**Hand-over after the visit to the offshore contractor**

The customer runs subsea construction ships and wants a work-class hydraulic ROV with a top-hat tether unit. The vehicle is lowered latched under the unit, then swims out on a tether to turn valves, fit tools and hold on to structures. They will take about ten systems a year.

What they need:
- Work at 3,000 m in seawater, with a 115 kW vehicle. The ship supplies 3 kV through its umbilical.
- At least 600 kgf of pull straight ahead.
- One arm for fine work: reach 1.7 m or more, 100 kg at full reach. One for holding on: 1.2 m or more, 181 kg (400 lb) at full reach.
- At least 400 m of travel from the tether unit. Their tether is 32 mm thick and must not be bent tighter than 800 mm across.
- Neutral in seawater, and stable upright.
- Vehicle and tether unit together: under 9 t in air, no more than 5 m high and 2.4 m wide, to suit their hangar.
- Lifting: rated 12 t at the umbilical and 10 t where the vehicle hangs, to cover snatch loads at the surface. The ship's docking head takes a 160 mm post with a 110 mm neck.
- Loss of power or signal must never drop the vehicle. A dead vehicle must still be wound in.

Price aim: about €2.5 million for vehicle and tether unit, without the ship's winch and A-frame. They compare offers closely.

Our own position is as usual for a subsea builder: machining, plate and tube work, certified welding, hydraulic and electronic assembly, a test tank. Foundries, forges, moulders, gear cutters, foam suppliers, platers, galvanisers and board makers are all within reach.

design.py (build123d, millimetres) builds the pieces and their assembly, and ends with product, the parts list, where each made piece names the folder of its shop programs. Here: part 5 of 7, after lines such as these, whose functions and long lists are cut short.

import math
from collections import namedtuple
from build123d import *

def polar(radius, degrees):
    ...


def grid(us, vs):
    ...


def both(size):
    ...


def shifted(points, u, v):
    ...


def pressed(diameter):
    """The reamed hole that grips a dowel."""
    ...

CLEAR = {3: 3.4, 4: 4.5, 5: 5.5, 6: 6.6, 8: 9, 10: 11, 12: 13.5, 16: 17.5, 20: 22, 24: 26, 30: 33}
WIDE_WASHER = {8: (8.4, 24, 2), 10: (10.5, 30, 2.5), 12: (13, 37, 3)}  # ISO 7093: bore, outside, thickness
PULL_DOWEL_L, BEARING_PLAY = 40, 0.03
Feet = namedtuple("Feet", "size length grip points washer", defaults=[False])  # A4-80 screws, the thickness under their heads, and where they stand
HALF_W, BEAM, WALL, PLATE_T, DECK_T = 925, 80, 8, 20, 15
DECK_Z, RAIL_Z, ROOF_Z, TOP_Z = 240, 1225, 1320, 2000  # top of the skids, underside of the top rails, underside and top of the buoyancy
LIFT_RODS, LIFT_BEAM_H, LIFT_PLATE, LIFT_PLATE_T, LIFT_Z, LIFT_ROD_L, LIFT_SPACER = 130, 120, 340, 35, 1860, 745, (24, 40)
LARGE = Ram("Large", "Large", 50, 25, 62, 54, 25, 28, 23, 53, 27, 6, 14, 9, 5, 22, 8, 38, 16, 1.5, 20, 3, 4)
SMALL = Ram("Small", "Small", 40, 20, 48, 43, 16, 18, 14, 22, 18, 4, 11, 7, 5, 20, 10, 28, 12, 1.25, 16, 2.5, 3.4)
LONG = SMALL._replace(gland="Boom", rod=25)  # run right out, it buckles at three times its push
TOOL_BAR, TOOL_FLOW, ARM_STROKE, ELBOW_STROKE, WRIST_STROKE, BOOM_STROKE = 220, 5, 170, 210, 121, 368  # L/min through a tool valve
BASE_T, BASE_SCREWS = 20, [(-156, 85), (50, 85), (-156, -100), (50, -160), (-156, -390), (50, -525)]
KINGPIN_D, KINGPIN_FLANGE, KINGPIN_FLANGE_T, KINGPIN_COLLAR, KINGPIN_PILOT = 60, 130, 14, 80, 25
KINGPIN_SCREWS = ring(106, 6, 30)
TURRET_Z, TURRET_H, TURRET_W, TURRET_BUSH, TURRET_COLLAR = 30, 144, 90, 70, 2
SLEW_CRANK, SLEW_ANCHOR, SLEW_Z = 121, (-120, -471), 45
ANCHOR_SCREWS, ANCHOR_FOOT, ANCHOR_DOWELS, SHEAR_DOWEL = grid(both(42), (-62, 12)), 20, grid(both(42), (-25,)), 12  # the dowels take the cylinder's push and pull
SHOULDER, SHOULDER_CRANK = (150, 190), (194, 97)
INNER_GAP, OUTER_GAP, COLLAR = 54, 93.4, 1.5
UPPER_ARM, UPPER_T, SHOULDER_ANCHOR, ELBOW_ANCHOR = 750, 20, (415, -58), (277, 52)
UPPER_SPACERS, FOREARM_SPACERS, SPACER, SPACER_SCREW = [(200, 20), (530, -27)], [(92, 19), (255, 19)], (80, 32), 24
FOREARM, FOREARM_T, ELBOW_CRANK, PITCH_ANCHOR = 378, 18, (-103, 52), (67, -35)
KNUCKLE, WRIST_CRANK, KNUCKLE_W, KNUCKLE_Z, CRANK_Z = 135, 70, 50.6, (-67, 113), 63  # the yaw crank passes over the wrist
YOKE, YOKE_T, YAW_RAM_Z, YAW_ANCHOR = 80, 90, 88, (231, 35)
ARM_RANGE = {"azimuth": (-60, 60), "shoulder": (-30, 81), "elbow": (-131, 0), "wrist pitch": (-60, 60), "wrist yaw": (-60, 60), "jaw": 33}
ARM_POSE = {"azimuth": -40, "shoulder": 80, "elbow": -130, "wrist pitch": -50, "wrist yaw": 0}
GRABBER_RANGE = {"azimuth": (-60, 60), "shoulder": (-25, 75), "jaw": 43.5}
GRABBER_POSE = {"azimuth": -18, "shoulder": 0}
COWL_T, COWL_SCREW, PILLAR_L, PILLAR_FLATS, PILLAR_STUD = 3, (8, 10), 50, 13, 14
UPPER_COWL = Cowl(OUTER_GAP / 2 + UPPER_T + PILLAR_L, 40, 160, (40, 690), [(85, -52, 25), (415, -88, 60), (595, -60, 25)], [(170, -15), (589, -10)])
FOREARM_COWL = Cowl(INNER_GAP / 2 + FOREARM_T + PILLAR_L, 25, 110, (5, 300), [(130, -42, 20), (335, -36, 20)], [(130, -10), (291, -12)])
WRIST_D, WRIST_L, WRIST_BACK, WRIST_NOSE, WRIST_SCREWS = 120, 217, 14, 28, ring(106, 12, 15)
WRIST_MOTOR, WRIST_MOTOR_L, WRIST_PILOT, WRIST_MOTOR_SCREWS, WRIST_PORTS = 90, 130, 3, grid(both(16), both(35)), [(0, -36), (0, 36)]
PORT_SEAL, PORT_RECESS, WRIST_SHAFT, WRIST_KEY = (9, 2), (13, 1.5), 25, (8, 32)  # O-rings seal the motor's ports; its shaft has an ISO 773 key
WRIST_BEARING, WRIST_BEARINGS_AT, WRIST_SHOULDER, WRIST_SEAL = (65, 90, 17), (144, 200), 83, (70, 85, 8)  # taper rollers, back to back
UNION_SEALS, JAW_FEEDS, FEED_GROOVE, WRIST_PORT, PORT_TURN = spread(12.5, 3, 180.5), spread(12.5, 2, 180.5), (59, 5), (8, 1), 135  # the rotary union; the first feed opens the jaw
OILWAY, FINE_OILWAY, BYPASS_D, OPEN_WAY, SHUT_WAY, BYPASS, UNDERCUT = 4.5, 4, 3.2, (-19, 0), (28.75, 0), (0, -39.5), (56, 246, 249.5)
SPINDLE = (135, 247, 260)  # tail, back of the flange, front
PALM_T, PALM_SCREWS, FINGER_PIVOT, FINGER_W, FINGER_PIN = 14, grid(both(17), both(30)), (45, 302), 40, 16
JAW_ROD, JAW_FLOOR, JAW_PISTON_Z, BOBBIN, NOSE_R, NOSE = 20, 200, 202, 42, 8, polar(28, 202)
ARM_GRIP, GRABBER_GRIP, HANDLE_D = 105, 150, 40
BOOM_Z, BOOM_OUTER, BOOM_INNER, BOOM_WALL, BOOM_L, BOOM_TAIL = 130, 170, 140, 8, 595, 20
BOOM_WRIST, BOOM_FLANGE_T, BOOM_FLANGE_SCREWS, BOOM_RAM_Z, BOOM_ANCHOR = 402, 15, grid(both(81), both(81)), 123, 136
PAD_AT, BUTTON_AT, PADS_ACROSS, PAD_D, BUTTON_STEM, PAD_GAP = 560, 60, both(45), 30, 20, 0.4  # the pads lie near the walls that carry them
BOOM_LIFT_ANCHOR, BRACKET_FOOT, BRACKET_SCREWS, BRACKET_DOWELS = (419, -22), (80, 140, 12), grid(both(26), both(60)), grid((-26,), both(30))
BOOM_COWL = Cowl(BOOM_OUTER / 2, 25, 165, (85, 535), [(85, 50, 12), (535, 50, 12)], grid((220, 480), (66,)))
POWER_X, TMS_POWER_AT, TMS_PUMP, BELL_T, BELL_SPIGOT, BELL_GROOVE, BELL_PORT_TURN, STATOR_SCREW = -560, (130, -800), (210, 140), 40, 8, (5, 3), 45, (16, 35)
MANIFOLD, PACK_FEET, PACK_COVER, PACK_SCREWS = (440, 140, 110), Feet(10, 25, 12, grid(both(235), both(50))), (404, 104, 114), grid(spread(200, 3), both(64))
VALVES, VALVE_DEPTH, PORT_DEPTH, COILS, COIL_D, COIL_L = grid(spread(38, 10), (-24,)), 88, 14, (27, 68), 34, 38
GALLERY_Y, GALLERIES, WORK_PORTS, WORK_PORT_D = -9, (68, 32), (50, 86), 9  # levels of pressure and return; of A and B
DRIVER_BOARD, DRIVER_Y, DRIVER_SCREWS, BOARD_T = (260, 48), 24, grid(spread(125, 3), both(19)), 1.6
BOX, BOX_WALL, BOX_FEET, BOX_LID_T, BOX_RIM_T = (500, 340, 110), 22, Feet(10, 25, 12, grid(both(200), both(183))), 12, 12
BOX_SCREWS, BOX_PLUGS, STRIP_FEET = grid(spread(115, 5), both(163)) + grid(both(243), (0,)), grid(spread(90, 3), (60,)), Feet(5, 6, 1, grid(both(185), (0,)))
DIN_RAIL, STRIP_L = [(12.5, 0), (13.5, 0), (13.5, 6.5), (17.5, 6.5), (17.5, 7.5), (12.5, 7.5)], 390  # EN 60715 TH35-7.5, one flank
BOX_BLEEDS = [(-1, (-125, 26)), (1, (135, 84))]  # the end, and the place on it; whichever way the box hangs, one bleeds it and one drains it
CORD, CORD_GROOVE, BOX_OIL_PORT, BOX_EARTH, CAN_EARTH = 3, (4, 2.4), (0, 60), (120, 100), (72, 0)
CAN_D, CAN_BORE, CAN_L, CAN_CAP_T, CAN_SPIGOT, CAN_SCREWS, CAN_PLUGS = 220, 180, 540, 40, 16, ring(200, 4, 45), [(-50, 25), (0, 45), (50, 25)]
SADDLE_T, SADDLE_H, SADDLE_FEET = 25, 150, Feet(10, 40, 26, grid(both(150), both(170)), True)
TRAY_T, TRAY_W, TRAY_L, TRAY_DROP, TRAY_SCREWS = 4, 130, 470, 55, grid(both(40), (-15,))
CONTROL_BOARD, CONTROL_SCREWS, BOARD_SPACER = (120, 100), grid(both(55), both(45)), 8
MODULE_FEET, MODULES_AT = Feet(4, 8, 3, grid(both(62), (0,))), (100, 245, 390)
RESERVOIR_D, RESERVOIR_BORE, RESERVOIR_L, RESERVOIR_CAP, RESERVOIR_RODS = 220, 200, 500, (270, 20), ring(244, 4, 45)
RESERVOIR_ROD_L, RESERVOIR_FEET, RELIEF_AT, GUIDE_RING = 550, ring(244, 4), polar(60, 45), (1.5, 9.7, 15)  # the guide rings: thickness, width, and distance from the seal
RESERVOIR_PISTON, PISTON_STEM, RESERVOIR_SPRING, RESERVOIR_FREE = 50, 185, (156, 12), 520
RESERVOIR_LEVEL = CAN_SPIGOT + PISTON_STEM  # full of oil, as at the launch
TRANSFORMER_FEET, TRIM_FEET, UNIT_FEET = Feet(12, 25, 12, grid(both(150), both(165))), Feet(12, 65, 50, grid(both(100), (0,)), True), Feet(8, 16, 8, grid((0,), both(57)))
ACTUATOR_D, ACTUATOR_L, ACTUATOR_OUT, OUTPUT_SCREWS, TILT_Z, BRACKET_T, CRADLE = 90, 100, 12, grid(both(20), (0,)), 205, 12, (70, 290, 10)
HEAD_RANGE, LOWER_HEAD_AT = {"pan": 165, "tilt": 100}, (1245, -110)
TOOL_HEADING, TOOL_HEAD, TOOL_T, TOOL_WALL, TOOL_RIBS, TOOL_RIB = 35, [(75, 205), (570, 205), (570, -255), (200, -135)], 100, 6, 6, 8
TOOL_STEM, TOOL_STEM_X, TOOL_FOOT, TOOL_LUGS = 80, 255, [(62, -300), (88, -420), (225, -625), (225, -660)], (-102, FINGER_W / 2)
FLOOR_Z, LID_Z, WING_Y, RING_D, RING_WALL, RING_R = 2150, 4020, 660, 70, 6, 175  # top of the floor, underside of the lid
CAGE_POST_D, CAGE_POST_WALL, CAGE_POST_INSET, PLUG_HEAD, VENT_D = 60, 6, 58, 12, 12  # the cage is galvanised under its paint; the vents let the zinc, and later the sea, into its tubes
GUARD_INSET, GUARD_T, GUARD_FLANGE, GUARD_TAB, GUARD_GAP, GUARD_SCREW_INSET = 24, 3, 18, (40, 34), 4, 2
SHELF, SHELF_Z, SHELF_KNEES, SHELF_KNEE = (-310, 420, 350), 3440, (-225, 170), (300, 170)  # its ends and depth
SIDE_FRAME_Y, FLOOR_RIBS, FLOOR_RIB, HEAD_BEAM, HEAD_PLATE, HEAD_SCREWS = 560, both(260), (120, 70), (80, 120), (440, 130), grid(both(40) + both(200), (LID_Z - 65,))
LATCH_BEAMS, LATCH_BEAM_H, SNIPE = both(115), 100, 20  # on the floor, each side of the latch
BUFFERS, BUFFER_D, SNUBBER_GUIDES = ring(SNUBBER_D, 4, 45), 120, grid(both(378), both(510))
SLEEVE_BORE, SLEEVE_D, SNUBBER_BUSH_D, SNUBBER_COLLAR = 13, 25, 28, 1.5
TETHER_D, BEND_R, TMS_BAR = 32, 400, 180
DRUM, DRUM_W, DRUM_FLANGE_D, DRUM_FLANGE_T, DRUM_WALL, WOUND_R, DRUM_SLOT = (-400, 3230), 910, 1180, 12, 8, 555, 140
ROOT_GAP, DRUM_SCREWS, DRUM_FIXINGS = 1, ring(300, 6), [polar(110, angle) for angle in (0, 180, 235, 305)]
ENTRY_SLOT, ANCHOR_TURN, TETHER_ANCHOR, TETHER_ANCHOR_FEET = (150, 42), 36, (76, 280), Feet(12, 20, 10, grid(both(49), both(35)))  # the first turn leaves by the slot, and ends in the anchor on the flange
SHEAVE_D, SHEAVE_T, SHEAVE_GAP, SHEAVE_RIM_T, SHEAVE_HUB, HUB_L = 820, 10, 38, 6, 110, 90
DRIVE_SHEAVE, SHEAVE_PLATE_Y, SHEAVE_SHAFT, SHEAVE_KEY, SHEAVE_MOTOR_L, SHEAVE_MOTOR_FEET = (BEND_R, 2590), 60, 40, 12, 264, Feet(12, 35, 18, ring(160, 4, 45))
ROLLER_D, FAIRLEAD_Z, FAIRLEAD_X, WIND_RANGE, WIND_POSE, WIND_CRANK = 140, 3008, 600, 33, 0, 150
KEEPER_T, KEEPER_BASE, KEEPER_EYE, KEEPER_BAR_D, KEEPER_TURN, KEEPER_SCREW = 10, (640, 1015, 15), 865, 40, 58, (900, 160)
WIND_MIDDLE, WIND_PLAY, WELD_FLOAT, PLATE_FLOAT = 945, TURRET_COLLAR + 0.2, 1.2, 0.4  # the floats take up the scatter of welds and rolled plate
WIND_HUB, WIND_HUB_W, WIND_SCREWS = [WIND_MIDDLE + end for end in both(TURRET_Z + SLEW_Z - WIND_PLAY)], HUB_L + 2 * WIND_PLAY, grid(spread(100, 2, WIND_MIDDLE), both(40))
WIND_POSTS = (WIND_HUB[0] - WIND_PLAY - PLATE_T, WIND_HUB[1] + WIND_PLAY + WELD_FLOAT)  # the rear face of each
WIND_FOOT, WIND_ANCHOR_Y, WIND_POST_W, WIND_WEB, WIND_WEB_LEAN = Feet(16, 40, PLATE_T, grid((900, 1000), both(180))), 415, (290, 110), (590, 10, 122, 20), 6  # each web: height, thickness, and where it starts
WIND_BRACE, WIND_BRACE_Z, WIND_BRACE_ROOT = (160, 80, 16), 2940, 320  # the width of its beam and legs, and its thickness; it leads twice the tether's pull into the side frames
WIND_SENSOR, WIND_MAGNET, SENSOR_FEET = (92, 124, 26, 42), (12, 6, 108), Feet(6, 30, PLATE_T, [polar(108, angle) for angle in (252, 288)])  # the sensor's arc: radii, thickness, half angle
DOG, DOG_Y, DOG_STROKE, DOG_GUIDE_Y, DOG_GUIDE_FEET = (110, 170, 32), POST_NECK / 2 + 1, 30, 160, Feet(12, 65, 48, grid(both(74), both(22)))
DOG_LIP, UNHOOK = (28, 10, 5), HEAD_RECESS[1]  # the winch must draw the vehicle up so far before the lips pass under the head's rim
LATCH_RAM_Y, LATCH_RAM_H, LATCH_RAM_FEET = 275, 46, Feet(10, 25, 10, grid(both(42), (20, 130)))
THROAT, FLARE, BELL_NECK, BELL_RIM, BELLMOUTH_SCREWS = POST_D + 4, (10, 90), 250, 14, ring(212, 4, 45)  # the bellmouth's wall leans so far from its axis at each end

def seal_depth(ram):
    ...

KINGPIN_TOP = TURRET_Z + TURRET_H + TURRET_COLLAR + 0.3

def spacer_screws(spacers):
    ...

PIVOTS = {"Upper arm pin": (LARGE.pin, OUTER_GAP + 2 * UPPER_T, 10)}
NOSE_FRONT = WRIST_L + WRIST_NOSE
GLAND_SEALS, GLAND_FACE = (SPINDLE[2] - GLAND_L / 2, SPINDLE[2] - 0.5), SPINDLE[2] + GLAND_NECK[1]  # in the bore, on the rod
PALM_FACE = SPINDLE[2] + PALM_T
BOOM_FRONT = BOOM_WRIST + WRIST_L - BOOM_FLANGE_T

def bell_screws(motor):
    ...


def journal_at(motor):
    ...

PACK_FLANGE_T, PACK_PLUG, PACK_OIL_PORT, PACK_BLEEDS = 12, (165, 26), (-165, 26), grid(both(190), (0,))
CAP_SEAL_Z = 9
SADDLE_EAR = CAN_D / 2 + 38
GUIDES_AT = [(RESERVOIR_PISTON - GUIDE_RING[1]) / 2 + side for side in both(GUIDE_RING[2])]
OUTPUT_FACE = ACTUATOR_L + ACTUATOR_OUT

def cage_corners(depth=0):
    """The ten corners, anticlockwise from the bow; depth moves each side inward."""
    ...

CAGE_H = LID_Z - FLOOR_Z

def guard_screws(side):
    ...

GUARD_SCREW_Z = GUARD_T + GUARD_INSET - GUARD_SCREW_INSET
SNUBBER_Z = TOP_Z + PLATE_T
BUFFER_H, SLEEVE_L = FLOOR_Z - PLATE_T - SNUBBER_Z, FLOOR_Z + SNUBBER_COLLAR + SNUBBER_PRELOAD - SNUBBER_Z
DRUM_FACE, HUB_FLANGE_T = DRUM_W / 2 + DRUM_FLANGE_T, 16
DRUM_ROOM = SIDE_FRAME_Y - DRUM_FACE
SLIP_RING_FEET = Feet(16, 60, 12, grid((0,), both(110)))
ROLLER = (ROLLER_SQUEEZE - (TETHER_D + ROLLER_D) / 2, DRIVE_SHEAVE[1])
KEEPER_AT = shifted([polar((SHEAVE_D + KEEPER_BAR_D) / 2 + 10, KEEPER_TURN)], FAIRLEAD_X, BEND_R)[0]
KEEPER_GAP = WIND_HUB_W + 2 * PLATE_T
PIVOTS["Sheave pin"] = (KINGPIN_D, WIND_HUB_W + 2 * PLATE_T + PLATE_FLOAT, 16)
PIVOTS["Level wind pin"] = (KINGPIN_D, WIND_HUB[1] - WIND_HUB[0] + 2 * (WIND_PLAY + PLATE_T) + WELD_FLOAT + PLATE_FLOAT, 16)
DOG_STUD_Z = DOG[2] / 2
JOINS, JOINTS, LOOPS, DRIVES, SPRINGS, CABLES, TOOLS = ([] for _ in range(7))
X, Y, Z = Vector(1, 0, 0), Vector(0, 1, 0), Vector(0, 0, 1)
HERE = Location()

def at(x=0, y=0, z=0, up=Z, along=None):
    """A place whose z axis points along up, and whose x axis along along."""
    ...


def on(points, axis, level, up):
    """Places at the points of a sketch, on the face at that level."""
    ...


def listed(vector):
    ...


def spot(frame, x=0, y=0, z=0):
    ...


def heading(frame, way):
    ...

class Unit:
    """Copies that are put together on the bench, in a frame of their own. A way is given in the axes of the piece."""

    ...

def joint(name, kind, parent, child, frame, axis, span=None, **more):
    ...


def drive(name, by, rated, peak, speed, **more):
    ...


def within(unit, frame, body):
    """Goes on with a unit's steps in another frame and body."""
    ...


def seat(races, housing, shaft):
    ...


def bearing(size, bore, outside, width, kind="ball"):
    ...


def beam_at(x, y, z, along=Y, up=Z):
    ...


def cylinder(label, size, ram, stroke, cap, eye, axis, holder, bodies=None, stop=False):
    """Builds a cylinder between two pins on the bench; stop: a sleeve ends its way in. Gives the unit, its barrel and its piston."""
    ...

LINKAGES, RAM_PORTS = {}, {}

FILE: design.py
def stroke_for(label, angle):
    """The move of a cylinder that brings its hinge to that angle."""
    axis, cap, eye, sense, pose = LINKAGES[label]
    moved = axis.position + (eye - axis.position).rotate(Axis((0, 0, 0), axis.direction), sense * (angle - pose))
    return {f"{label} cylinder stroke": round((moved - cap).length - (eye - cap).length, 1)}


def ram_drive(name, by, bore, rod, bar=TOOL_BAR):
    """Rated is the pull, peak the push, and the brake is the tool valve's load-holding checks"""
    ring_area, area = (math.pi / 4 * (bore ** 2 - inner ** 2) for inner in (rod, 0))
    drive(name, by, round(bar / 10 * ring_area, -2), round(bar / 10 * area, -2), round(TOOL_FLOW * 1e6 / 60 / area), brake=True)


def swing(label, parent, child, frame, axis, span, pose, ram, by, eye, bar=TOOL_BAR):
    """A hinge that a pinned cylinder drives; the ends of the stroke are its stops."""
    joint(label, "hinge", parent, child, frame, axis, [end - pose for end in span])
    LINKAGES[label] = (Axis(spot(frame), heading(frame, axis)), Vector(JOINTS[[j["name"] for j in JOINTS].index(f"{label} cylinder swing")]["at"]), Vector(eye[1]), -1 if eye[0] == parent else 1, pose)
    LOOPS.append({"between": [f"{label} rod", eye[0]], "at": eye[1], "axis": heading(frame, axis)})
    ram_drive(f"{label} cylinder stroke", by, ram.bore, ram.rod, bar)


def pivot(unit, piece, x, z, body=None):
    """A headed pin along y, kept by a washer and screw."""
    diameter, grip, screw = PIVOTS[piece]
    unit.put(piece, at(x, -grip / 2, z, -Y), travel=grip + 5, body=body)
    unit.put(f"Wide washer M{screw}", at(x, grip / 2 + 0.3, z, Y), travel=10, body=body)
    unit.screws(screw, 2 * screw, [at(x, grip / 2 + 0.3 + WIDE_WASHER[screw][2], z, Y)], body)


def wrist(label, frame, body, nose, back, screws, fingers, roll, opening, torque):
    """The roll drive, whose valve is set to that torque, and the jaw; each finger presses with 4.5 kN at 105 from its pivot, and 3.1 kN at 150. Gives the unit, its nose and its fingers."""
    turning, sliding, rolled = f"{label} hand", f"{label} jaw piston", frame * Rot(0, 0, roll)
    unit, spindle, jaw, rear = Unit(frame, body), Unit(rolled, turning), Unit(rolled, turning), Unit(frame, body)
    shaft = spindle.put("Wrist spindle")
    spindle.put("Oilway plug, thread lock", at(*SHUT_WAY, SPINDLE[2] - 0.2), travel=10)
    cover = Unit(frame, body)
    lid = cover.put(nose)
    cover.put("Wrist lip seal", at(z=NOSE_FRONT - WRIST_SEAL[2]), join="press", to=lid)
    spindle.take(cover, f"{label} nose", -Z, 120)
    rings = bearing(32913, *WRIST_BEARING, "taper roller")
    races = [spindle.pair(rings, at(z=WRIST_BEARINGS_AT[1]), (body, turning), -Z, 90)]
    housing = unit.put("Wrist housing", Rot(0, 0, PORT_TURN))
    for z in UNION_SEALS:
        unit.seal("Rotary seal", WRIST_BEARING[0], at(z=z), travel=60, to=housing)
    unit.take(spindle, f"{label} spindle", Z, 100)
    races.append(unit.pair(rings, at(z=WRIST_BEARINGS_AT[0]), (body, turning), -Z, 170))
    unit.put("Spindle nut", at(z=SPINDLE[0]), -Z, 150, turning)
    seat(races, housing, shaft)
    unit.screws(6, 40, on(WRIST_SCREWS, "z", NOSE_FRONT, Z))
    rear.put(back)
    for place in on(WRIST_PORTS, "z", WRIST_PILOT - PORT_RECESS[1] / 2, Z):
        rear.o_ring(*PORT_SEAL, place, travel=10, hard=True)
    motor = [rear.name("Wrist motor", HERE), rear.name("Wrist motor shaft", Rot(0, 0, roll), turning)]
    rear.step(motor, HERE, Z, 20)
    rear.screws(8, 30, on(WRIST_MOTOR_SCREWS, "z", -WRIST_BACK, -Z))
    unit.take(rear, f"{label} roll motor", -Z, 180)
    unit.screws(6, 25, on(screws, "z", -WRIST_BACK, -Z))
    palm = jaw.put("Palm")
    gland = Unit(rolled, turning)
    gland.rod_seals(JAW_ROD, GLAND_FACE, GLAND_SEALS[1], gland.put("Jaw gland"))
    gland.o_ring(LARGE.bore - 2 * seal_depth(LARGE), LARGE.cord, at(z=GLAND_SEALS[0]), -Z, hard=True)
    jaw.take(gland, f"{label} jaw gland", -Z, 20)
    jaw.put("Jaw rod", travel=130, body=sliding)
    piston = jaw.put("Large piston", at(z=JAW_PISTON_Z), -Z, 30, sliding)
    jaw.seal("Piston seal", LARGE.bore, at(z=JAW_PISTON_Z + LARGE.piston / 2), -Z, body=sliding)
    unit.take(jaw, f"{label} palm", Z, 70)
    unit.screws(8, 25, [Rot(0, 0, roll) * p for p in on(PALM_SCREWS, "z", PALM_FACE, Z)], turning)
    stroke = math.hypot(*NOSE) * math.sin(math.atan2(NOSE[1], -NOSE[0]) + math.radians(opening)) - NOSE[1]
    joint(f"{label} wrist roll", "hinge", body, turning, frame * Pos(0, 0, WRIST_BEARINGS_AT[1]), Z)
    joint(f"{label} jaw", "slide", turning, sliding, frame * Pos(0, 0, PALM_FACE), Z, (0, round(stroke, 2)))
    drive(f"{label} wrist roll", motor, torque, torque + 20, 210)
    ram_drive(f"{label} jaw", (shaft, piston), LARGE.bore, JAW_ROD)
    tips = []
    for side, piece in enumerate(fingers):
        place, name = Rot(0, 0, roll + 180 * side) * Pos(FINGER_PIVOT[0], 0, FINGER_PIVOT[1]), f"{label} finger {side + 1}"
        digit = Unit(frame * place, name)
        tips.append(digit.put(piece))
        digit.put("Finger bush", at(0, -FINGER_W / 2, 0, Y), join="press", to=tips[-1])
        unit.take(digit, name, X, 90)
        unit.dowel(FINGER_PIN, 80, place * at(0, -40, 0, Y), palm, turning)
        joint(name, "hinge", turning, name, digit.frame, Y, (-1, opening + 1))
        LOOPS.append({"between": [sliding, name], "type": "slot", "at": spot(digit.frame, NOSE[0], 0, NOSE[1]), "axis": heading(digit.frame, Y), "along": heading(digit.frame, X)})
    return unit, lid, tips


def anchor_pins(unit, clevis, anchor, seat_on):
    for place in on(ANCHOR_DOWELS, "z", ANCHOR_FOOT, -Z):
        unit.dowel(SHEAR_DOWEL, 2 * ANCHOR_FOOT, clevis * place, [anchor, seat_on])
    unit.dowel(LARGE.pin, 90, clevis * at(z=TURRET_Z + TURRET_W, up=-Z), anchor)


def arm_base(label, frame, side, span, pose):
    """Base plate, kingpin, turret and azimuth cylinder; side -1 turns the plate over. Gives the unit, the turret's frame and the turret."""
    unit, turret_frame, body = Unit(frame), frame * Pos(0, 0, TURRET_Z) * Rot(0, 0, pose), f"{label} turret"
    base = unit.put("Arm base", HERE if side > 0 else at(z=-BASE_T, up=-Z))
    unit.put("Kingpin", travel=20)
    unit.screws(10, 30, on(KINGPIN_SCREWS, "z", KINGPIN_FLANGE_T, Z))
    clevis = at(SLEW_ANCHOR[0], side * SLEW_ANCHOR[1], 0, Z, X * side)
    head = Unit(turret_frame, body)
    turret = head.put("Turret")
    head.each("Kingpin bush", [at(up=-Z), at(z=TURRET_H)], join="press", to=turret)
    head.each("Link bush", [at(SHOULDER[0], s * TURRET_W / 2, SHOULDER[1], Y * s) for s in both(1)], travel=25, join="press", to=turret)
    eye = spot(turret_frame, -SLEW_CRANK, 0, SLEW_Z)
    ram, *by = cylinder(f"{label} azimuth", "Elbow", LARGE, ELBOW_STROKE, spot(frame * clevis, 0, 0, TURRET_Z + SLEW_Z), eye, Z * side, "frame")
    unit.take(head, body, Z, 170)
    unit.put("Kingpin cap", at(z=KINGPIN_TOP), travel=10)
    unit.screws(16, 30, [at(z=KINGPIN_TOP + 8)])
    unit.take(ram, f"{label} azimuth cylinder", -Z, 120)
    anchor = unit.put("Slew anchor", clevis, -Y, 100)
    unit.screws(10, 35, [clevis * p for p in on(ANCHOR_SCREWS, "z", ANCHOR_FOOT, Z)])
    anchor_pins(unit, clevis, anchor, base)
    unit.dowel(LARGE.pin, 90, frame.inverse() * turret_frame * at(-SLEW_CRANK, 0, TURRET_W, -Z), turret, body)
    swing(f"{label} azimuth", "frame", body, frame * Pos(0, 0, TURRET_Z + TURRET_H / 2), Z, span, pose, LARGE, by, (body, eye))
    return unit, turret_frame, turret


def shoulder(label, unit, link, turret_frame, turret, span, pose, anchor, stop=False):
    """Hangs the upper arm or boom on the turret, with its cylinder."""
    eye = spot(turret_frame, SHOULDER_CRANK[0], 0, SHOULDER_CRANK[1])
    ram, *by = cylinder(f"{label} shoulder", "Arm", LARGE, ARM_STROKE, spot(link.frame, anchor[0], 0, anchor[1]), eye, heading(link.frame, -Y), link.body, stop=stop)
    unit.take(ram, f"{label} shoulder cylinder", -Z, 60)
    within(unit, turret_frame, f"{label} turret").dowel(LARGE.pin, 90, at(SHOULDER_CRANK[0], -TURRET_W / 2, SHOULDER_CRANK[1], Y), turret)
    unit.take(link, link.body, Z, 200)
    there = within(unit, link.frame, link.body)
    pivot(there, "Upper arm pin", 0, 0)
    eye_sleeves(there, anchor, -1)
    pivot(there, "Upper arm pin", *anchor)
    swing(f"{label} shoulder", f"{label} turret", link.body, link.frame, -Y, span, pose, LARGE, by, (f"{label} turret", eye))


def eye_sleeves(unit, point, side):
    for y in (-OUTER_GAP / 2 + 0.1, LARGE.width / 2 + 0.1):
        unit.put("Large eye sleeve", at(point[0], y, point[1], Y), -Y * side, 70)


def link(frame, body, piece, blocks, gap, thickness, spacers):
    """Two side plates screwed to their spacers."""
    unit = Unit(frame, body)
    sides = [unit.put(piece, at(0, (gap + thickness) / 2, 0, -Y))]
    for block, (x, z) in zip(blocks, spacers):
        unit.put(block, at(x, 0, z, -Y), travel=20)
    sides.append(unit.put(piece, at(0, -(gap + thickness) / 2, 0, -Y), travel=20))
    for s in both(1):
        unit.screws(10, 35, on(spacer_screws(spacers), "y", s * (gap / 2 + thickness), Y * s))
    return unit, sides


def close_link(unit, piece, cowl, pillars=True):
    """The cowl goes on last, over the hoses."""
    seats = lambda half: [place for s in both(1) for place in on(cowl.screws, "y", s * half, Y * s)]
    if pillars:
        unit.each("Cowl pillar", seats(cowl.half - PILLAR_L), travel=20)
    unit.put(piece, travel=cowl.back)
    unit.screws(*COWL_SCREW, seats(cowl.half + COWL_T))


def seven_function_arm(frame):
    span, pose = ARM_RANGE, ARM_POSE
    unit, turret_frame, turret = arm_base("arm", frame, 1, span["azimuth"], pose["azimuth"])
    upper_frame = turret_frame * Pos(SHOULDER[0], 0, SHOULDER[1]) * Rot(0, -pose["shoulder"], 0)
    fore_frame = upper_frame * Pos(UPPER_ARM, 0, 0) * Rot(0, -pose["elbow"], 0)
    knuckle_frame = fore_frame * Pos(FOREARM, 0, 0) * Rot(0, -pose["wrist pitch"], 0)
    yaw_frame = knuckle_frame * Pos(KNUCKLE, 0, 0) * Rot(0, 0, pose["wrist yaw"])
    wrist_frame = yaw_frame * at(YOKE, 0, 0, X, Z)
    upper, _ = link(upper_frame, "upper arm", "Upper arm plate", ["Upper arm spacer"] * 2, OUTER_GAP, UPPER_T, UPPER_SPACERS)
    shoulder("arm", unit, upper, turret_frame, turret, span["shoulder"], pose["shoulder"], SHOULDER_ANCHOR)

    fore, sides = link(fore_frame, "forearm", "Forearm plate", ["Anchor spacer", "Forearm spacer"], INNER_GAP, FOREARM_T, FOREARM_SPACERS)
    for s, side in zip((1, -1), sides):
        fore.each("Link bush", [at(0, s * TURRET_W / 2, 0, Y * s), at(FOREARM, s * INNER_GAP / 2, 0, Y * -s)], travel=25, join="press", to=side)
    head = Unit(knuckle_frame, "wrist knuckle")
    knuckle = head.put("Wrist knuckle")
    hand, nose, tips = wrist("arm", wrist_frame, "wrist", "Wrist nose", "Wrist yoke", WRIST_SCREWS, ["Arm finger"] * 2, 90, span["jaw"], 170)
    hand.each("Link bush", [at(s * YOKE_T / 2, 0, -YOKE, X * s) for s in both(1)], travel=25, join="press", to="Wrist yoke-1")
    eye = spot(knuckle_frame, KNUCKLE, -WRIST_CRANK, YAW_RAM_Z)
    ram, *by = cylinder("arm wrist yaw", "Wrist", SMALL, WRIST_STROKE, spot(wrist_frame, YAW_RAM_Z, YAW_ANCHOR[1], YAW_ANCHOR[0]), eye, heading(yaw_frame, Z), "wrist")
    hand.take(ram, "arm wrist yaw cylinder", Z, 60)
    hand.pull_dowel(at(YAW_RAM_Z + PULL_DOWEL_L / 2, YAW_ANCHOR[1], YAW_ANCHOR[0], -X), nose)
    head.take(hand, "arm wrist", Z, 80)
    head.dowel(LARGE.pin, 140, at(KNUCKLE, 0, KNUCKLE_Z[0]), knuckle)
    head.dowel(SMALL.pin, 50, at(KNUCKLE, -WRIST_CRANK, KNUCKLE_Z[1], -Z), knuckle)
    swing("arm wrist yaw", "wrist knuckle", "wrist", yaw_frame, Z, span["wrist yaw"], pose["wrist yaw"], SMALL, by, ("wrist knuckle", eye))
    eye = spot(knuckle_frame, 0, 0, -WRIST_CRANK)
    ram, *by = cylinder("arm wrist pitch", "Wrist", SMALL, WRIST_STROKE, spot(fore_frame, PITCH_ANCHOR[0], 0, PITCH_ANCHOR[1]), eye, heading(fore_frame, Y), "forearm")
    head.take(ram, "arm wrist pitch cylinder", -Z, 60)
    head.dowel(SMALL.pin, 50, at(0, -25, -WRIST_CRANK, Y), knuckle)
    fore.steps += [{"group": "arm wrist and knuckle", "steps": head.steps}, {"put": ["@arm wrist and knuckle"], "from": heading(fore_frame, -Z), "travel": 150}]
    fore.dowel(LARGE.pin, 90, at(FOREARM, -TURRET_W / 2, 0, Y), knuckle, "wrist knuckle")
    fore.dowel(SMALL.pin, 90, at(PITCH_ANCHOR[0], -TURRET_W / 2, PITCH_ANCHOR[1], Y), "Anchor spacer-1")
    swing("arm wrist pitch", "forearm", "wrist knuckle", knuckle_frame, -Y, span["wrist pitch"], pose["wrist pitch"], SMALL, by, ("wrist knuckle", eye))
    eye = spot(fore_frame, ELBOW_CRANK[0], 0, ELBOW_CRANK[1])
    ram, *by = cylinder("arm elbow", "Elbow", LARGE, ELBOW_STROKE, spot(upper_frame, ELBOW_ANCHOR[0], 0, ELBOW_ANCHOR[1]), eye, heading(upper_frame, -Y), "upper arm")
    fore.take(ram, "arm elbow cylinder", X, 80)
    fore.dowel(LARGE.pin, 90, at(ELBOW_CRANK[0], -TURRET_W / 2, ELBOW_CRANK[1], Y), sides)
    unit.steps += [{"group": "forearm", "steps": fore.steps}, {"put": ["@forearm"], "from": heading(upper_frame, X), "travel": 500}]
    there = within(unit, upper_frame, "upper arm")
    pivot(there, "Upper arm pin", UPPER_ARM, 0)
    eye_sleeves(there, ELBOW_ANCHOR, 1)
    pivot(there, "Upper arm pin", *ELBOW_ANCHOR)
    close_link(there, "Upper arm cowl", UPPER_COWL)
    close_link(within(unit, fore_frame, "forearm"), "Forearm cowl", FOREARM_COWL)
    swing("arm elbow", "upper arm", "forearm", fore_frame, -Y, span["elbow"], pose["elbow"], LARGE, by, ("forearm", eye))
    TOOLS.append({"on": tips[0], "at": spot(wrist_frame, 0, 0, FINGER_PIVOT[1] + ARM_GRIP), "payload_kg": 100})
    return unit, (turret_frame, upper_frame, fore_frame, knuckle_frame, wrist_frame)


def grabber(frame):
    span, pose = GRABBER_RANGE, GRABBER_POSE
    unit, turret_frame, turret = arm_base("grabber", frame, -1, span["azimuth"], pose["azimuth"])
    boom_frame = turret_frame * Pos(SHOULDER[0], 0, SHOULDER[1]) * Rot(0, -pose["shoulder"], 0)
    axis_frame = boom_frame * Pos(0, 0, BOOM_Z)
    wrist_frame = axis_frame * at(BOOM_WRIST, 0, 0, X, Z)
    pads = lambda x, size: [at(*(X * x + face * size / 2 + X.cross(face) * across), face) for face in (Y, Z, -Y, -Z) for across in PADS_ACROSS]
    boom, slider = Unit(boom_frame, "boom"), Unit(axis_frame, "inner boom")
    outer = boom.put("Outer boom", at(z=BOOM_Z))
    boom.each("Boom cheek", [at(0, s * (OUTER_GAP + UPPER_T) / 2, 0, -Y) for s in both(1)], way=-Y, travel=20, join="weld", to=outer)
    inner = slider.put("Inner boom")
    slider.put("Boom flange", at(BOOM_FRONT, 0, 0, X), travel=20, join="weld", to=inner)
    slider.each("Wear button", pads(BUTTON_AT, BOOM_INNER), travel=15, join="press", to=inner)
    hand, nose, tips = wrist("grabber", wrist_frame, "inner boom", "Boom nose", "Wrist back plate", WRIST_SCREWS[::2], ["Grabber middle finger", "Grabber twin finger"], 90, span["jaw"], 205)
    slider.take(hand, "grabber wrist", Z, 250)
    within(slider, wrist_frame, "inner boom").screws(10, 40, on(BOOM_FLANGE_SCREWS, "z", NOSE_FRONT, Z))
    boom.take(slider, "inner boom", X, BOOM_L)
    there = within(boom, axis_frame, "boom")
    there.each("Wear screw", pads(PAD_AT, BOOM_OUTER), travel=20)
    ram, *by = cylinder("grabber extension", "Boom", LONG, BOOM_STROKE, spot(axis_frame, BOOM_ANCHOR, 0, BOOM_RAM_Z), spot(wrist_frame, BOOM_RAM_Z, 0, WRIST_L + WRIST_NOSE / 2), heading(axis_frame, Z), "boom", ("boom", "inner boom"))
    boom.take(ram, "grabber extension cylinder", -Z, 50)
    bracket = there.put("Boom bracket", at(BOOM_ANCHOR, 0, BOOM_OUTER / 2), -X, 60)
    sole = BOOM_OUTER / 2 + BRACKET_FOOT[2]
    there.screws(8, 20, on(shifted(BRACKET_SCREWS, BOOM_ANCHOR, 0), "z", sole, Z))
    for place in on(shifted(BRACKET_DOWELS, BOOM_ANCHOR, 0), "z", sole, -Z):
        there.dowel(SHEAR_DOWEL, BRACKET_FOOT[2] + BOOM_WALL, place, [bracket, outer])
    there.pull_dowel(at(BOOM_ANCHOR, 0, BOOM_RAM_Z + PULL_DOWEL_L / 2, -Z), bracket)
    within(boom, wrist_frame, "inner boom").pull_dowel(at(BOOM_RAM_Z + PULL_DOWEL_L / 2, 0, WRIST_L + WRIST_NOSE / 2, -X), nose)
    close_link(there, "Boom cowl", BOOM_COWL, False)
    shoulder("grabber", unit, boom, turret_frame, turret, span["shoulder"], pose["shoulder"], BOOM_LIFT_ANCHOR, stop=True)
    joint("grabber extension", "slide", "boom", "inner boom", axis_frame * Pos(PAD_AT, 0, 0), X, (0, BOOM_STROKE))
    ram_drive("grabber extension", by, LONG.bore, LONG.rod)
    TOOLS.append({"on": tips[0], "at": spot(wrist_frame, 0, 0, FINGER_PIVOT[1] + GRABBER_GRIP), "payload_kg": 181})
    return unit, (turret_frame, boom_frame, axis_frame, wrist_frame), tips


def earth_screw(unit, place):
    """Its seat is kept bare, for the earth lead's lug."""
    unit.screws(5, 6, [place])


def power_unit(frame, motor, mounted, rated):
    """mounted: the pump or cover at each end."""
    named, flange, half = lambda words: f"{motor.name} {words}".strip(), motor.flange, motor.length / 2
    piece, turning = lambda words: named(words).capitalize(), named("pump shaft")
    unit, rotor = Unit(frame, TMS if motor.name else "frame"), Unit(frame, turning)
    shell = unit.put(piece("motor shell"))
    winding = unit.put(piece("stator"), travel=motor.length, join="press", to=shell)  # both cores are shrink fits
    unit.screws(*STATOR_SCREW, [at(y=motor.shell / 2, up=Y)])
    shaft = rotor.put(piece("rotor shaft"))
    core = rotor.put(piece("rotor"), travel=motor.length, join="press", to=shaft)
    races = [rotor.pair(bearing(motor.number, *motor.bearing), at(z=s * journal_at(motor), up=Z * s), (unit.body, turning)) for s in (1, -1)]
    unit.take(rotor, named("motor rotor"), Z, motor.length)
    for s, race, name in zip((1, -1), races, mounted):
        end = frame * at(z=s * half, up=Z * s, along=X * s)
        there, bell = within(unit, end, unit.body), Unit(end, unit.body)
        bell.put(piece("end bell"))
        JOINS.append([race[1], shaft, "press"])
        bell.each("Small port plug", on(grid((0,), both(motor.bleed)), "z", BELL_T, Z), travel=20)
        bell.o_ring(math.ceil(motor.bore), 4, at(z=BELL_GROOVE[1] - 2), -Z)
        bell.o_ring(flange.pilot, 3, at(z=BELL_T - 0.9))
        if s > 0:
            bell.put("Bulkhead connector", at(*polar(motor.plug, BELL_PORT_TURN), BELL_T))
            earth_screw(bell, at(*polar(motor.earth, BELL_PORT_TURN), -BELL_SPIGOT, -Z))
        there.take(bell, f"{name} end bell", Z, 60)
        there.screws(8, 60, on(bell_screws(motor), "z", BELL_T, Z))
        stub = [there.name(f"{name} shaft", at(z=BELL_T, along=X * s), turning)] if name.endswith("pump") else []
        there.step([there.name(name, at(z=BELL_T)), *stub], HERE, Z, 85)
        there.screws(flange.screw, {16: 45, 12: 35}[flange.screw], on(grid((0,), both(flange.bolts / 2)), "z", BELL_T + flange.thickness, Z))
    joint(named("pump motor"), "hinge", unit.body, turning, frame * Pos(0, 0, -half), Z)
    drive(named("pump motor"), (winding, core), rated, 2 * rated, 8820)
    return unit


HOUSINGS = {"packs": [], "boxes": [], "cans": []}  # frame and body of each, for its wiring
MOTOR_VALVES = {"thruster pack": len(VALVES), "tether pack": 2}
SPARE_VALVES = {"thruster pack": (3, 4, 6), "port tool pack": (0, 8, 9), "starboard tool pack": (0, 4, 5, 8, 9), "tether pack": range(5, 10)}
LATCH_VALVES, LAST_PACKS = (2, 3), ("port tool pack", "tether pack")  # the latch cylinders have one port; the galleries end in these packs


def work_port(valve, line):
    return at(VALVES[valve][0], -MANIFOLD[1] / 2, WORK_PORTS[line], -Y)


def gallery_port(line, end):
    return at(end * MANIFOLD[0] / 2, GALLERY_Y, GALLERIES[line], X * end)


def valve_pack(parent, label, frame, into):
    unit, height = Unit(frame, parent.body), MANIFOLD[2]
    valves = ["Motor valve" if k < MOTOR_VALVES.get(label, 0) else "Latch valve" if label == "tether pack" and k in LATCH_VALVES else "Tool valve" for k in range(len(VALVES))]
    HOUSINGS["packs"].append((frame * Pos(0, 0, height), parent.body, valves))
    unit.put("Manifold")
    unused = grid(SPARE_VALVES[label], (0, 1)) + grid(LATCH_VALVES, (1,)) * (label == "tether pack")
    unit.each("Small port plug", [work_port(*port) for port in unused], travel=20)
    unit.each("Large port plug", [gallery_port(line, -1) for line in (0, 1) if label in LAST_PACKS], travel=20)
    for valve, place in zip(valves, on(VALVES, "z", height, Z)):
        unit.put(valve, place, travel=VALVE_DEPTH + 100)
    unit.put("Valve driver board", at(0, DRIVER_Y, height), travel=110)
    unit.screws(3, 8, on(shifted(DRIVER_SCREWS, 0, DRIVER_Y), "z", height + BOARD_T, Z))
    unit.put("Pack seal", at(z=height - CORD_GROOVE[1] + CORD / 2))
    unit.put("Pack cover", at(z=height), travel=110)
    unit.screws(6, 25, on(PACK_SCREWS, "z", height + PACK_FLANGE_T, Z))
    unit.put("Bulkhead connector", at(*PACK_PLUG, height + PACK_COVER[2]))
    unit.each("Small port plug", on(PACK_BLEEDS, "z", height + PACK_COVER[2], Z), travel=20)
    parent.take(unit, label, Z, 30)
    parent.bolt_down(frame, PACK_FEET, into)

def junction_box(parent, label, frame, into):
    unit, height = Unit(frame, parent.body), BOX[2]
    HOUSINGS["boxes"].append((frame, parent.body))
    unit.put("Junction box")
    strip = Unit(frame * Pos(0, 0, BOX_FEET.grip), parent.body)
    strip.put("Terminal strip", way=X, travel=STRIP_L, join="clamp", to=strip.put("Mounting rail"))
    unit.take(strip, f"{label} terminals", Z, height)
    unit.bolt_down(strip.frame, STRIP_FEET, None)
    earth_screw(unit, at(*BOX_EARTH, BOX_FEET.grip))
    unit.each("Bulkhead connector", on(BOX_PLUGS, "x", BOX[0] / 2, X))
    for piece, z in (("Box seal", height - CORD_GROOVE[1] + CORD / 2), ("Box lid", height), ("Box rim", height + BOX_LID_T)):
        unit.put(piece, at(z=z), travel=20)
    unit.each("Small port plug", [at(end * BOX[0] / 2, *point, X * end) for end, point in BOX_BLEEDS], travel=20)
    unit.screws(6, 35, on(BOX_SCREWS, "z", height + BOX_LID_T + BOX_RIM_T, Z))
    parent.take(unit, label, Z, 30)
    parent.bolt_down(frame, BOX_FEET, into)


def can_axis(frame):
    """The can's own frame: z = 0 on the tube's end with the connectors, which look toward the seat's -y."""
    return frame * at(0, -CAN_L / 2, SADDLE_H, Y, -X)


def can(parent, label, frame, into):
    unit, chassis, blank = Unit(axis := can_axis(frame), parent.body), Unit(axis, parent.body), Unit(axis * at(z=CAN_L, up=-Z), parent.body)
    tube = unit.put("Can tube")
    for end, piece in ((chassis, "Can connector cap"), (blank, "Can blank cap")):
        end.put(piece)
        end.o_ring(CAN_BORE - 6.4, 4, at(z=CAP_SEAL_Z))
    chassis.each("Bulkhead connector", on(CAN_PLUGS, "z", -CAN_CAP_T, -Z))
    earth_screw(chassis, at(*CAN_EARTH, CAN_SPIGOT))
    tray = chassis.put("Can tray", seat_of_tray := at(0, -TRAY_DROP, CAN_SPIGOT, Y, Z), X, 20)
    chassis.screws(6, 16, on(TRAY_SCREWS, "z", CAN_SPIGOT + TRAY_T, Z))
    there, points = within(chassis, axis * seat_of_tray, parent.body), shifted(CONTROL_SCREWS, MODULES_AT[2], 0)
    HOUSINGS["cans"].append((there.frame, parent.body))
    for piece, x in zip(("Power supply", "Fibre multiplexer"), MODULES_AT):
        there.fit(piece, at(x, 0, TRAY_T), MODULE_FEET, tray)
    there.each("Board spacer", on(points, "z", TRAY_T, Z))
    there.fit("Controller board", at(MODULES_AT[2], 0, TRAY_T + BOARD_SPACER), Feet(3, 14, BOARD_T, CONTROL_SCREWS), None)
    for place in on(points, "z", TRAY_T, Z):
        there.fixing(tray, place, 3)
    for end, name, travel in ((chassis, "chassis", CAN_L), (blank, "blank cap", 30)):
        unit.take(end, f"{label} {name}", -Z, travel)
        within(unit, end.frame, parent.body).screws(8, 55, on(CAN_SCREWS, "z", -CAN_CAP_T, -Z))
    for s in both(1):
        level = CAN_L / 2 + s * SADDLE_FEET.points[-1][1]
        unit.put("Can saddle", at(z=level), Z * s, 240, join="clamp", to=tube)
        unit.screws(8, 45, [at(24, SADDLE_EAR, level, X)], washer=True)
    parent.take(unit, label, Y, 30)
    parent.bolt_down(frame, SADDLE_FEET, into)


def reservoir(parent, label, frame, into, floor=DECK_T):
    """The spring holds the oil above the piston over the sea's pressure."""
    thickness, body = RESERVOIR_CAP[1], f"{label} piston"
    unit, piston, lid = Unit(frame * Pos(0, 0, thickness), parent.body), Unit(frame * Pos(0, 0, thickness + RESERVOIR_LEVEL), body), Unit(frame * at(z=thickness + RESERVOIR_L, up=-Z), parent.body)
    unit.put("Reservoir base")
    unit.put("Reservoir tube")
    spring = unit.put("Reservoir spring", at(z=CAN_SPIGOT), travel=RESERVOIR_L)
    piston.put("Reservoir piston")
    piston.o_ring(RESERVOIR_BORE - 6.4, 4, at(z=RESERVOIR_PISTON / 2))
    piston.each("Guide ring", [at(z=z) for z in GUIDES_AT])
    unit.take(piston, body, Z, RESERVOIR_L)
    lid.put("Reservoir cap")
    lid.o_ring(RESERVOIR_BORE - 6.4, 4, at(z=CAP_SEAL_Z))
    lid.put("Relief valve", at(*RELIEF_AT, -thickness, -Z), travel=20)
    unit.take(lid, f"{label} cap", -Z, 30)
    unit.rods(10, RESERVOIR_ROD_L, on(RESERVOIR_RODS, "z", RESERVOIR_ROD_L + 3 - thickness, Z))
    unit.nuts(10, on(RESERVOIR_RODS, "z", RESERVOIR_L + thickness, Z))
    parent.take(unit, label, Z, 30)
    there = within(parent, frame, parent.body)
    there.fixing(into, HERE, CLEAR[20])
    there.screws(10, floor + 15, on(RESERVOIR_FEET, "z", -floor, -Z), through=into)
    joint(f"{label} level", "slide", parent.body, body, piston.frame, Z, (0, RESERVOIR_L - CAN_SPIGOT - RESERVOIR_PISTON - RESERVOIR_LEVEL), holds_by="load")
    SPRINGS.append({"copy": spring, "from": [parent.body, spot(unit.frame, 0, 0, CAN_SPIGOT)], "to": [body, spot(piston.frame)]})


def camera_head(parent, label, frame, into):
    """Gives the frames of its camera and lamp."""
    panning, tilting, parts = f"{label} bracket", f"{label} cradle", ("Rotary actuator", "Actuator output")
    unit, tilt_frame = Unit(frame), frame * at(0, -OUTPUT_FACE / 2, TILT_Z, Y)
    pan = unit.pair(parts, HERE, ("frame", panning))
    parent.take(unit, f"{label} pan actuator", Z, 20)
    parent.bolt_down(frame, UNIT_FEET, into)
    there = within(parent, frame, panning)
    there.fit("Pan bracket", at(z=OUTPUT_FACE), Feet(8, 20, BRACKET_T, OUTPUT_SCREWS), None)
    there = within(parent, tilt_frame, panning)
    there.step(tilt := [there.name(parts[0], Rot(0, 0, 90)), there.name(parts[1], HERE, tilting)], HERE, Z, 30)
    there.bolt_down(tilt_frame * Rot(0, 0, 90), UNIT_FEET, None)
    there = within(parent, tilt_frame, tilting)
    cradle = there.fit("Camera cradle", at(z=OUTPUT_FACE), Feet(8, 20, CRADLE[2], OUTPUT_SCREWS), None)
    seats = [at(0, y, OUTPUT_FACE + CRADLE[2]) for y in both(CRADLE[1] / 2 - 69)]
    for piece, place in zip(("Camera", "Lamp"), seats):
        there.fit(piece, place, UNIT_FEET, cradle, travel=15)
    for name, base, body, axis, motor in (("pan", "frame", panning, frame, pan), ("tilt", panning, tilting, tilt_frame, tilt)):
        joint(f"{label} {name}", "hinge", base, body, axis * Pos(0, 0, ACTUATOR_L), Z, both(HEAD_RANGE[name]))
        drive(f"{label} {name}", motor, 40, 50, 20, brake=True)  # the brake is its self-locking worm
    return [tilt_frame * place for place in seats]


def yellow_tool(parent, wrist_frame):
    """The fingers close round its handle, and its upper lug lies on them."""
    unit = within(parent, Pos(*spot(wrist_frame, 0, 0, FINGER_PIVOT[1] + GRABBER_GRIP)) * Rot(0, 0, TOOL_HEADING), "grabber hand")
    unit.step([unit.name("Tool head", HERE), unit.name("Tool stem", HERE), unit.name("Tool foot", Pos(TOOL_STEM_X, 0, 0))], HERE, X, 300)
    unit.put("Tool handle", at(z=TOOL_LUGS[0]), travel=140, join="press", to="Tool stem-1")


TMS, SNUBBER = "tether unit", "snubber ring"


def cage_sides():
    """A frame on the back of each guard: x up, z out of the cage."""
    corners = cage_corners(GUARD_INSET + GUARD_T)
    edges = [(Vector(a), Vector(b)) for a, b in zip(corners, corners[1:] + corners[:1])]
    return [at(*((a + b) / 2 + Z * (FLOOR_Z + LID_Z) / 2), (b - a).cross(Z).normalized(), Z) for a, b in edges]


def plate_under(plates, place):
    """The middle plate, or the wing, that lies at this place."""
    y = place.position.Y
    return plates[0 if abs(y) < WING_Y else 1 if y > 0 else 2]


def cage_weldment():
    unit, under, m = Unit(body=TMS), FLOOR_Z - PLATE_T, {}
    floor = unit.put("Cage floor", at(z=under))
    plates = m["floor"] = [floor, unit.weld("Port floor wing", at(z=under), Y, floor), unit.weld("Starboard floor wing", at(z=under), -Y, floor)]
    for x in FLOOR_RIBS:
        unit.weld("Floor rib", beam_at(x, 0, under - FLOOR_RIB[1] / 2), -Z, *plates)
    for s in both(1):
        unit.weld("Lower ring", at(z=under - RING_D / 2, along=X * s), -Z, *plates)
    m["sides"] = [unit.weld(f"{name} side frame", at(0, s * (SIDE_FRAME_Y + PLATE_T / 2) + PLATE_T / 2, 0, -Y), Z, floor) for name, s in (("Starboard", -1), ("Port", 1))]
    for x in LATCH_BEAMS:
        unit.weld("Latch beam", at(x - PLATE_T / 2, 0, FLOOR_Z, X), Z, floor, *m["sides"])
    unit.weld("Wind brace", at(z=WIND_BRACE_Z), X, *m["sides"])
    wall = -SIDE_FRAME_Y - PLATE_T
    m["shelf"] = unit.weld("Shelf", at(0, wall, SHELF_Z), -Y, m["sides"][0])
    for x in SHELF_KNEES:
        unit.weld("Shelf knee", at(x, wall, SHELF_Z - DECK_T, X), -Y, m["sides"][0], m["shelf"])
    m["pedestal"] = unit.weld("Sheave pedestal", at(0, SHEAVE_PLATE_Y + PLATE_T, 0, -Y), Z, floor)
    for place in on(cage_corners(CAGE_POST_INSET), "z", FLOOR_Z, Z):
        post = unit.weld("Cage post", place, Z, plate_under(plates, place))
        unit.put("Post plug", place * Pos(0, 0, CAGE_H - PLUG_HEAD), travel=80, join="weld", to=post)
    return unit, m


def lid_weldment():
    unit = Unit(body=TMS)
    lid = unit.put("Cage lid", at(z=LID_Z))
    plates = [lid] + [unit.weld("Lid wing", at(z=LID_Z, along=X * s), Y * s, lid) for s in (1, -1)]
    beams = [unit.weld("Head beam", beam_at(x, 0, LID_Z - HEAD_BEAM[1] / 2), -Z, lid) for x in both(LIFT_RODS - 10)]
    for s in both(1):
        unit.weld("Head plate", at(0, s * (SIDE_FRAME_Y - PLATE_T / 2) + PLATE_T / 2, LID_Z, -Y), -Z, lid, *beams)
        unit.weld("Upper ring", at(z=LID_Z + PLATE_T + RING_D / 2, along=X * s), Z, *plates)
    return unit, plates


def sheave(frame, body, hub, kind):
    unit = Unit(frame, body)
    boss = unit.put(hub)
    first = unit.weld(f"{kind} flange", at(z=-SHEAVE_GAP / 2 - SHEAVE_T), -Z, boss)
    rim = unit.weld(f"{kind} rim", at(z=-SHEAVE_GAP / 2), Z, first)
    unit.weld(f"{kind} flange", at(z=SHEAVE_GAP / 2), Z, boss, rim)
    return unit, boss


def capped_pin(unit, piece, place):
    """The head stands on the place; a cap and screw keep the far end."""
    grip = PIVOTS[piece][1]
    unit.put(piece, place, travel=grip + 5)
    unit.put("Kingpin cap", place * at(z=-grip - 0.3, up=-Z), travel=10)
    unit.screws(16, 35, [place * at(z=-grip - 8.3, up=-Z)])


def level_wind(parent, floor):
    unit, axis = Unit(body=TMS), Pos(0, 0, FAIRLEAD_Z) * Rot(WIND_POSE, 0, 0)
    sole = unit.put("Wind foot", at(z=FLOOR_Z))
    front = WIND_POSTS[1]
    rear, _ = posts = [unit.weld(piece, at(x, 0, 0, X), Z, sole) for piece, x in zip(("Rear wind post", "Front wind post"), WIND_POSTS)]
    for s in both(1):
        unit.weld("Wind web", Pos(0, s * WIND_WEB[2], FLOOR_Z + PLATE_T + WIND_WEB[3]) * Rot(90 + s * WIND_WEB_LEAN, 0, 0), Y * s, *posts)
    sensor = at(front, 0, FAIRLEAD_Z, X)
    unit.put("Wind sensor", sensor, -Z, 40)
    unit.bolt_down(sensor, SENSOR_FEET, None)
    rocker, centre = Unit(axis, "level wind"), at(FAIRLEAD_X, 0, BEND_R, -Y)
    hub = rocker.put("Level wind hub", at(WIND_MIDDLE))
    rocker.each("Kingpin bush", [at(x, 0, 0, X * s) for x, s in zip(WIND_HUB, both(1))], join="press", to=hub)
    rocker.put("Wind magnet", at(WIND_MIDDLE + TURRET_W / 2, 0, -WIND_MAGNET[2], X), join="glue", to=hub)
    for s in both(1):
        rocker.put("Level wind cheek", at(0, s * (WIND_HUB_W + PLATE_T) / 2 + PLATE_T / 2, 0, -Y), -Z * s, 20)
        rocker.screws(10, 35, on(WIND_SCREWS[::2], "y", s * KEEPER_GAP / 2, Y * s))
        rocker.put("Keeper plate", at(0, s * (KEEPER_GAP + KEEPER_T) / 2, 0, -Y), -Z * s, 20)
        for length, points in ((45, WIND_SCREWS[1::2]), (25, [KEEPER_SCREW])):
            rocker.screws(10, length, on(points, "y", s * (KEEPER_GAP / 2 + KEEPER_T), Y * s))
    wheel, boss = sheave(axis * centre, "level wind sheave", "Idler hub", "Sheave")
    wheel.each("Kingpin bush", [at(z=s * HUB_L / 2, up=Z * s) for s in both(1)], join="press", to=boss)
    rocker.take(wheel, "level wind sheave", Y, 300)
    capped_pin(rocker, "Sheave pin", centre * Pos(0, 0, WIND_HUB_W / 2 + PLATE_T))
    rocker.put("Keeper bar", at(KEEPER_AT[0], 0, KEEPER_AT[1], -Y), X, 100)
    rocker.screws(10, 25, [at(KEEPER_AT[0], s * (KEEPER_GAP / 2 + KEEPER_T), KEEPER_AT[1], Y * s) for s in both(1)])
    clevis = at(WIND_HUB[0] - WIND_PLAY, WIND_ANCHOR_Y, FAIRLEAD_Z - WIND_CRANK, X, Z)
    eye = spot(axis, WIND_HUB[0] - WIND_PLAY + TURRET_Z + SLEW_Z, 0, -WIND_CRANK)
    ram, *by = cylinder("level wind", "Arm", LARGE, ARM_STROKE, spot(clevis, 0, 0, TURRET_Z + SLEW_Z), eye, X, TMS)
    rocker.take(ram, "level wind cylinder", -Z, 60)
    rocker.dowel(LARGE.pin, 90, at(WIND_MIDDLE - TURRET_W / 2, 0, -WIND_CRANK, X), hub)
    unit.take(rocker, "level wind", Z, 300)
    capped_pin(unit, "Level wind pin", at(front + PLATE_T, 0, FAIRLEAD_Z, X))
    anchor = unit.fit("Slew anchor", clevis, Feet(10, 35, ANCHOR_FOOT, ANCHOR_SCREWS), rear, -Y, 100)
    for place in on(ANCHOR_DOWELS, "z", 0, Z):
        unit.fixing(rear, clevis * place, pressed(SHEAR_DOWEL))
    anchor_pins(unit, clevis, anchor, rear)
    parent.take(unit, "level wind and its posts", Z, CAGE_H)
    parent.bolt_down(at(z=FLOOR_Z), WIND_FOOT, floor)
    swing("level wind", TMS, "level wind", axis * Pos(WIND_MIDDLE, 0, 0), X, both(WIND_RANGE), WIND_POSE, LARGE, by, ("level wind", eye), TMS_BAR)
    joint("level wind sheave", "hinge", "level wind", "level wind sheave", wheel.frame, Z)
    return axis


def drive_sheave(parent, pedestal):
    (x, z), body = DRIVE_SHEAVE, "drive sheave"
    seat_of_motor, face = at(x, SHEAVE_PLATE_Y + PLATE_T, z, Y), -HUB_L / 2
    motor = parent.pair(("Sheave motor", "Sheave motor shaft"), seat_of_motor, (TMS, body), Z, 140)
    parent.bolt_down(seat_of_motor, SHEAVE_MOTOR_FEET, pedestal)
    wheel, _ = sheave(at(x, 0, z, Y), body, "Drive hub", "Drive sheave")
    parent.steps += [{"group": body, "steps": wheel.steps}, {"put": ["@" + body], "path": [listed(Y * -100), listed((Z - X) * 200)]}]  # between the latch beams and the wind brace
    parent.put("Kingpin cap", at(x, face, z, -Y), travel=10, body=body)
    parent.screws(16, 35, [at(x, face - 8, z, -Y)], body)
    stud = at(ROLLER[0], SHEAVE_PLATE_Y, ROLLER[1], -Y)
    parent.fixing(pedestal, stud, 20)
    parent.steps.insert(-4, {"put": [parent.name("Pinch roller stud", stud), parent.name("Pinch roller", stud, "pinch roller")], "from": listed(-Y), "travel": 30})
    joint(body, "hinge", TMS, body, seat_of_motor, Z)
    joint("pinch roller", "hinge", TMS, "pinch roller", stud * Pos(0, 0, SHEAVE_PLATE_Y), Z)
    drive(body, motor, 1000, 1150, 120)


def drum(parent, sides):
    unit, (x, z) = Unit(body="drum"), DRUM
    faces = [at(x, s * DRUM_FACE, z, Y * s, X * -s) for s in both(1)]
    barrel = unit.put("Drum barrel", at(x, -DRUM_W / 2, z, Y))
    flanges = [unit.put(piece, face * Pos(0, 0, -DRUM_FLANGE_T)) for piece, face in zip(("Drum flange", "Drum entry flange"), faces)]
    JOINS.extend([barrel, flange, "weld"] for flange in flanges)
    axle = unit.put("Drum axle", faces[1], join="weld", to=flanges[1])
    motor = unit.pair(("Winch drive", "Winch drive hub"), faces[0], (TMS, "drum"), Z, 210)
    unit.screws(12, 30, [faces[0] * p for p in on(DRUM_SCREWS, "z", HUB_FLANGE_T, Z)])
    race = [unit.name("Drum bearing", faces[1], TMS), unit.name("Drum bearing inner ring", faces[1] * Pos(0, 0, DRUM_ROOM - 48))]
    unit.step(race, faces[1], Z, 60)
    unit.steps.append({"put": [coil := unit.name("Tether cable", at(x, -DRUM_W / 2, z, Y))], "in_place": "wound"})
    JOINS.extend([[race[1], axle, "press"], [coil, barrel, "linked"]])
    SEATS["tether anchor"] = faces[1] * Rot(0, 0, ANCHOR_TURN) * Pos(BEND_R, 0, 0)
    unit.fit("Tether anchor", SEATS["tether anchor"], TETHER_ANCHOR_FEET, None)
    parent.take(unit, "drum", Z, 1500)
    outside = [face * Pos(0, 0, DRUM_ROOM + PLATE_T) for face in faces]
    parent.screws(16, 45, [outside[0] * p for p in on(DRUM_FIXINGS, "z", 0, Z)], through=sides[0])
    parent.screws(16, 45, [outside[1] * p for p in on(DRUM_FIXINGS[2:], "z", 0, Z)], through=sides[1])
    ring_seat = outside[1] * Rot(0, 0, 90)
    JOINS.append([parent.pair(("Slip ring", "Slip ring rotor"), ring_seat, (TMS, "drum"), Z, 70)[1], axle, "press"])
    parent.bolt_down(ring_seat, SLIP_RING_FEET, None)
    for place in on(DRUM_FIXINGS[:2], "z", 0, Z):
        parent.fixing(sides[1], outside[1] * place, CLEAR[16])
    joint("drum", "hinge", TMS, "drum", faces[1] * Pos(0, 0, DRUM_ROOM - 24), Z)
    drive("drum", motor, 3000, 3600, 110, brake=True)


def snubber(unit, floor):
    """The ring slides on four sleeves; their screws' washers stop it once the vehicle has left."""
    for place in on(BUFFERS, "z", FLOOR_Z - PLATE_T, -Z):
        unit.fixing(floor, place, 16)
        unit.put("Buffer", place)
    for place in on(SNUBBER_GUIDES, "z", FLOOR_Z, Z):
        unit.fixing(floor, place, SNUBBER_BUSH_D)
        unit.put("Snubber bush", place, join="press", to=floor)
    unit.put("Snubber ring", at(z=TOP_Z), -Z, 200, SNUBBER)
    unit.each("Snubber sleeve", on(SNUBBER_GUIDES, "z", SNUBBER_Z, Z), travel=150, body=SNUBBER)
    unit.screws(12, 160, on(SNUBBER_GUIDES, "z", SNUBBER_Z + SLEEVE_L, Z), SNUBBER, washer=True)


def latch(parent, floor):
    parent.put("Bellmouth", at(z=FLOOR_Z - PLATE_T, up=-Z), travel=80)
    parent.screws(10, 45, on(BELLMOUTH_SCREWS, "z", FLOOR_Z, Z), through=floor, travel=LATCH_BEAM_H + 50)
    for side, s in (("port", 1), ("starboard", -1)):
        there, body = within(parent, at(z=FLOOR_Z, along=X * s), TMS), f"{side} latch dog"
        dog = Unit(there.frame, body)
        ram = dog.pair(("Latch cylinder", "Latch rod"), at(y=LATCH_RAM_Y), (TMS, body))
        dog.put("Latch dog", at(y=DOG_Y), -Y, 30)
        there.take(dog, body, Z, LATCH_BEAM_H + 10)
        there.bolt_down(there.frame * Pos(0, LATCH_RAM_Y, 0), LATCH_RAM_FEET, floor)
        there.fit("Latch guide", at(y=DOG_GUIDE_Y), DOG_GUIDE_FEET, floor)
        joint(f"{side} latch", "slide", TMS, body, there.frame * Pos(0, DOG_GUIDE_Y, DOG_STUD_Z), Y, (0, DOG_STROKE), after={"snubber": -UNHOOK})
        drive(f"{side} latch", ram, 7000, 8000, 50)  # oil opens it; its spring shuts it whenever its valve is off, which vents it


def guards(unit, m, lid):
    for k, side in enumerate(cage_sides()):
        wide = k % 5 == 2
        panel = Unit(side, TMS)
        size = "Wide" if wide else "Narrow"
        panel.weld(f"{size} mesh", at(z=GUARD_T), Z, panel.put(f"{size} guard"))
        unit.take(panel, f"guard {k + 1}", Z, 80)
        for s, plates in ((-1, m["floor"]), (1, lid)):
            for y in guard_screws(2 if wide else 1):
                place = side * at(s * (CAGE_H / 2 - GUARD_T), y, GUARD_SCREW_Z, X * -s)
                unit.screws(8, 20, [place], into=plate_under(plates, place), grip=GUARD_T)


SEATS = {}  # where the units stand, for the hoses and cables
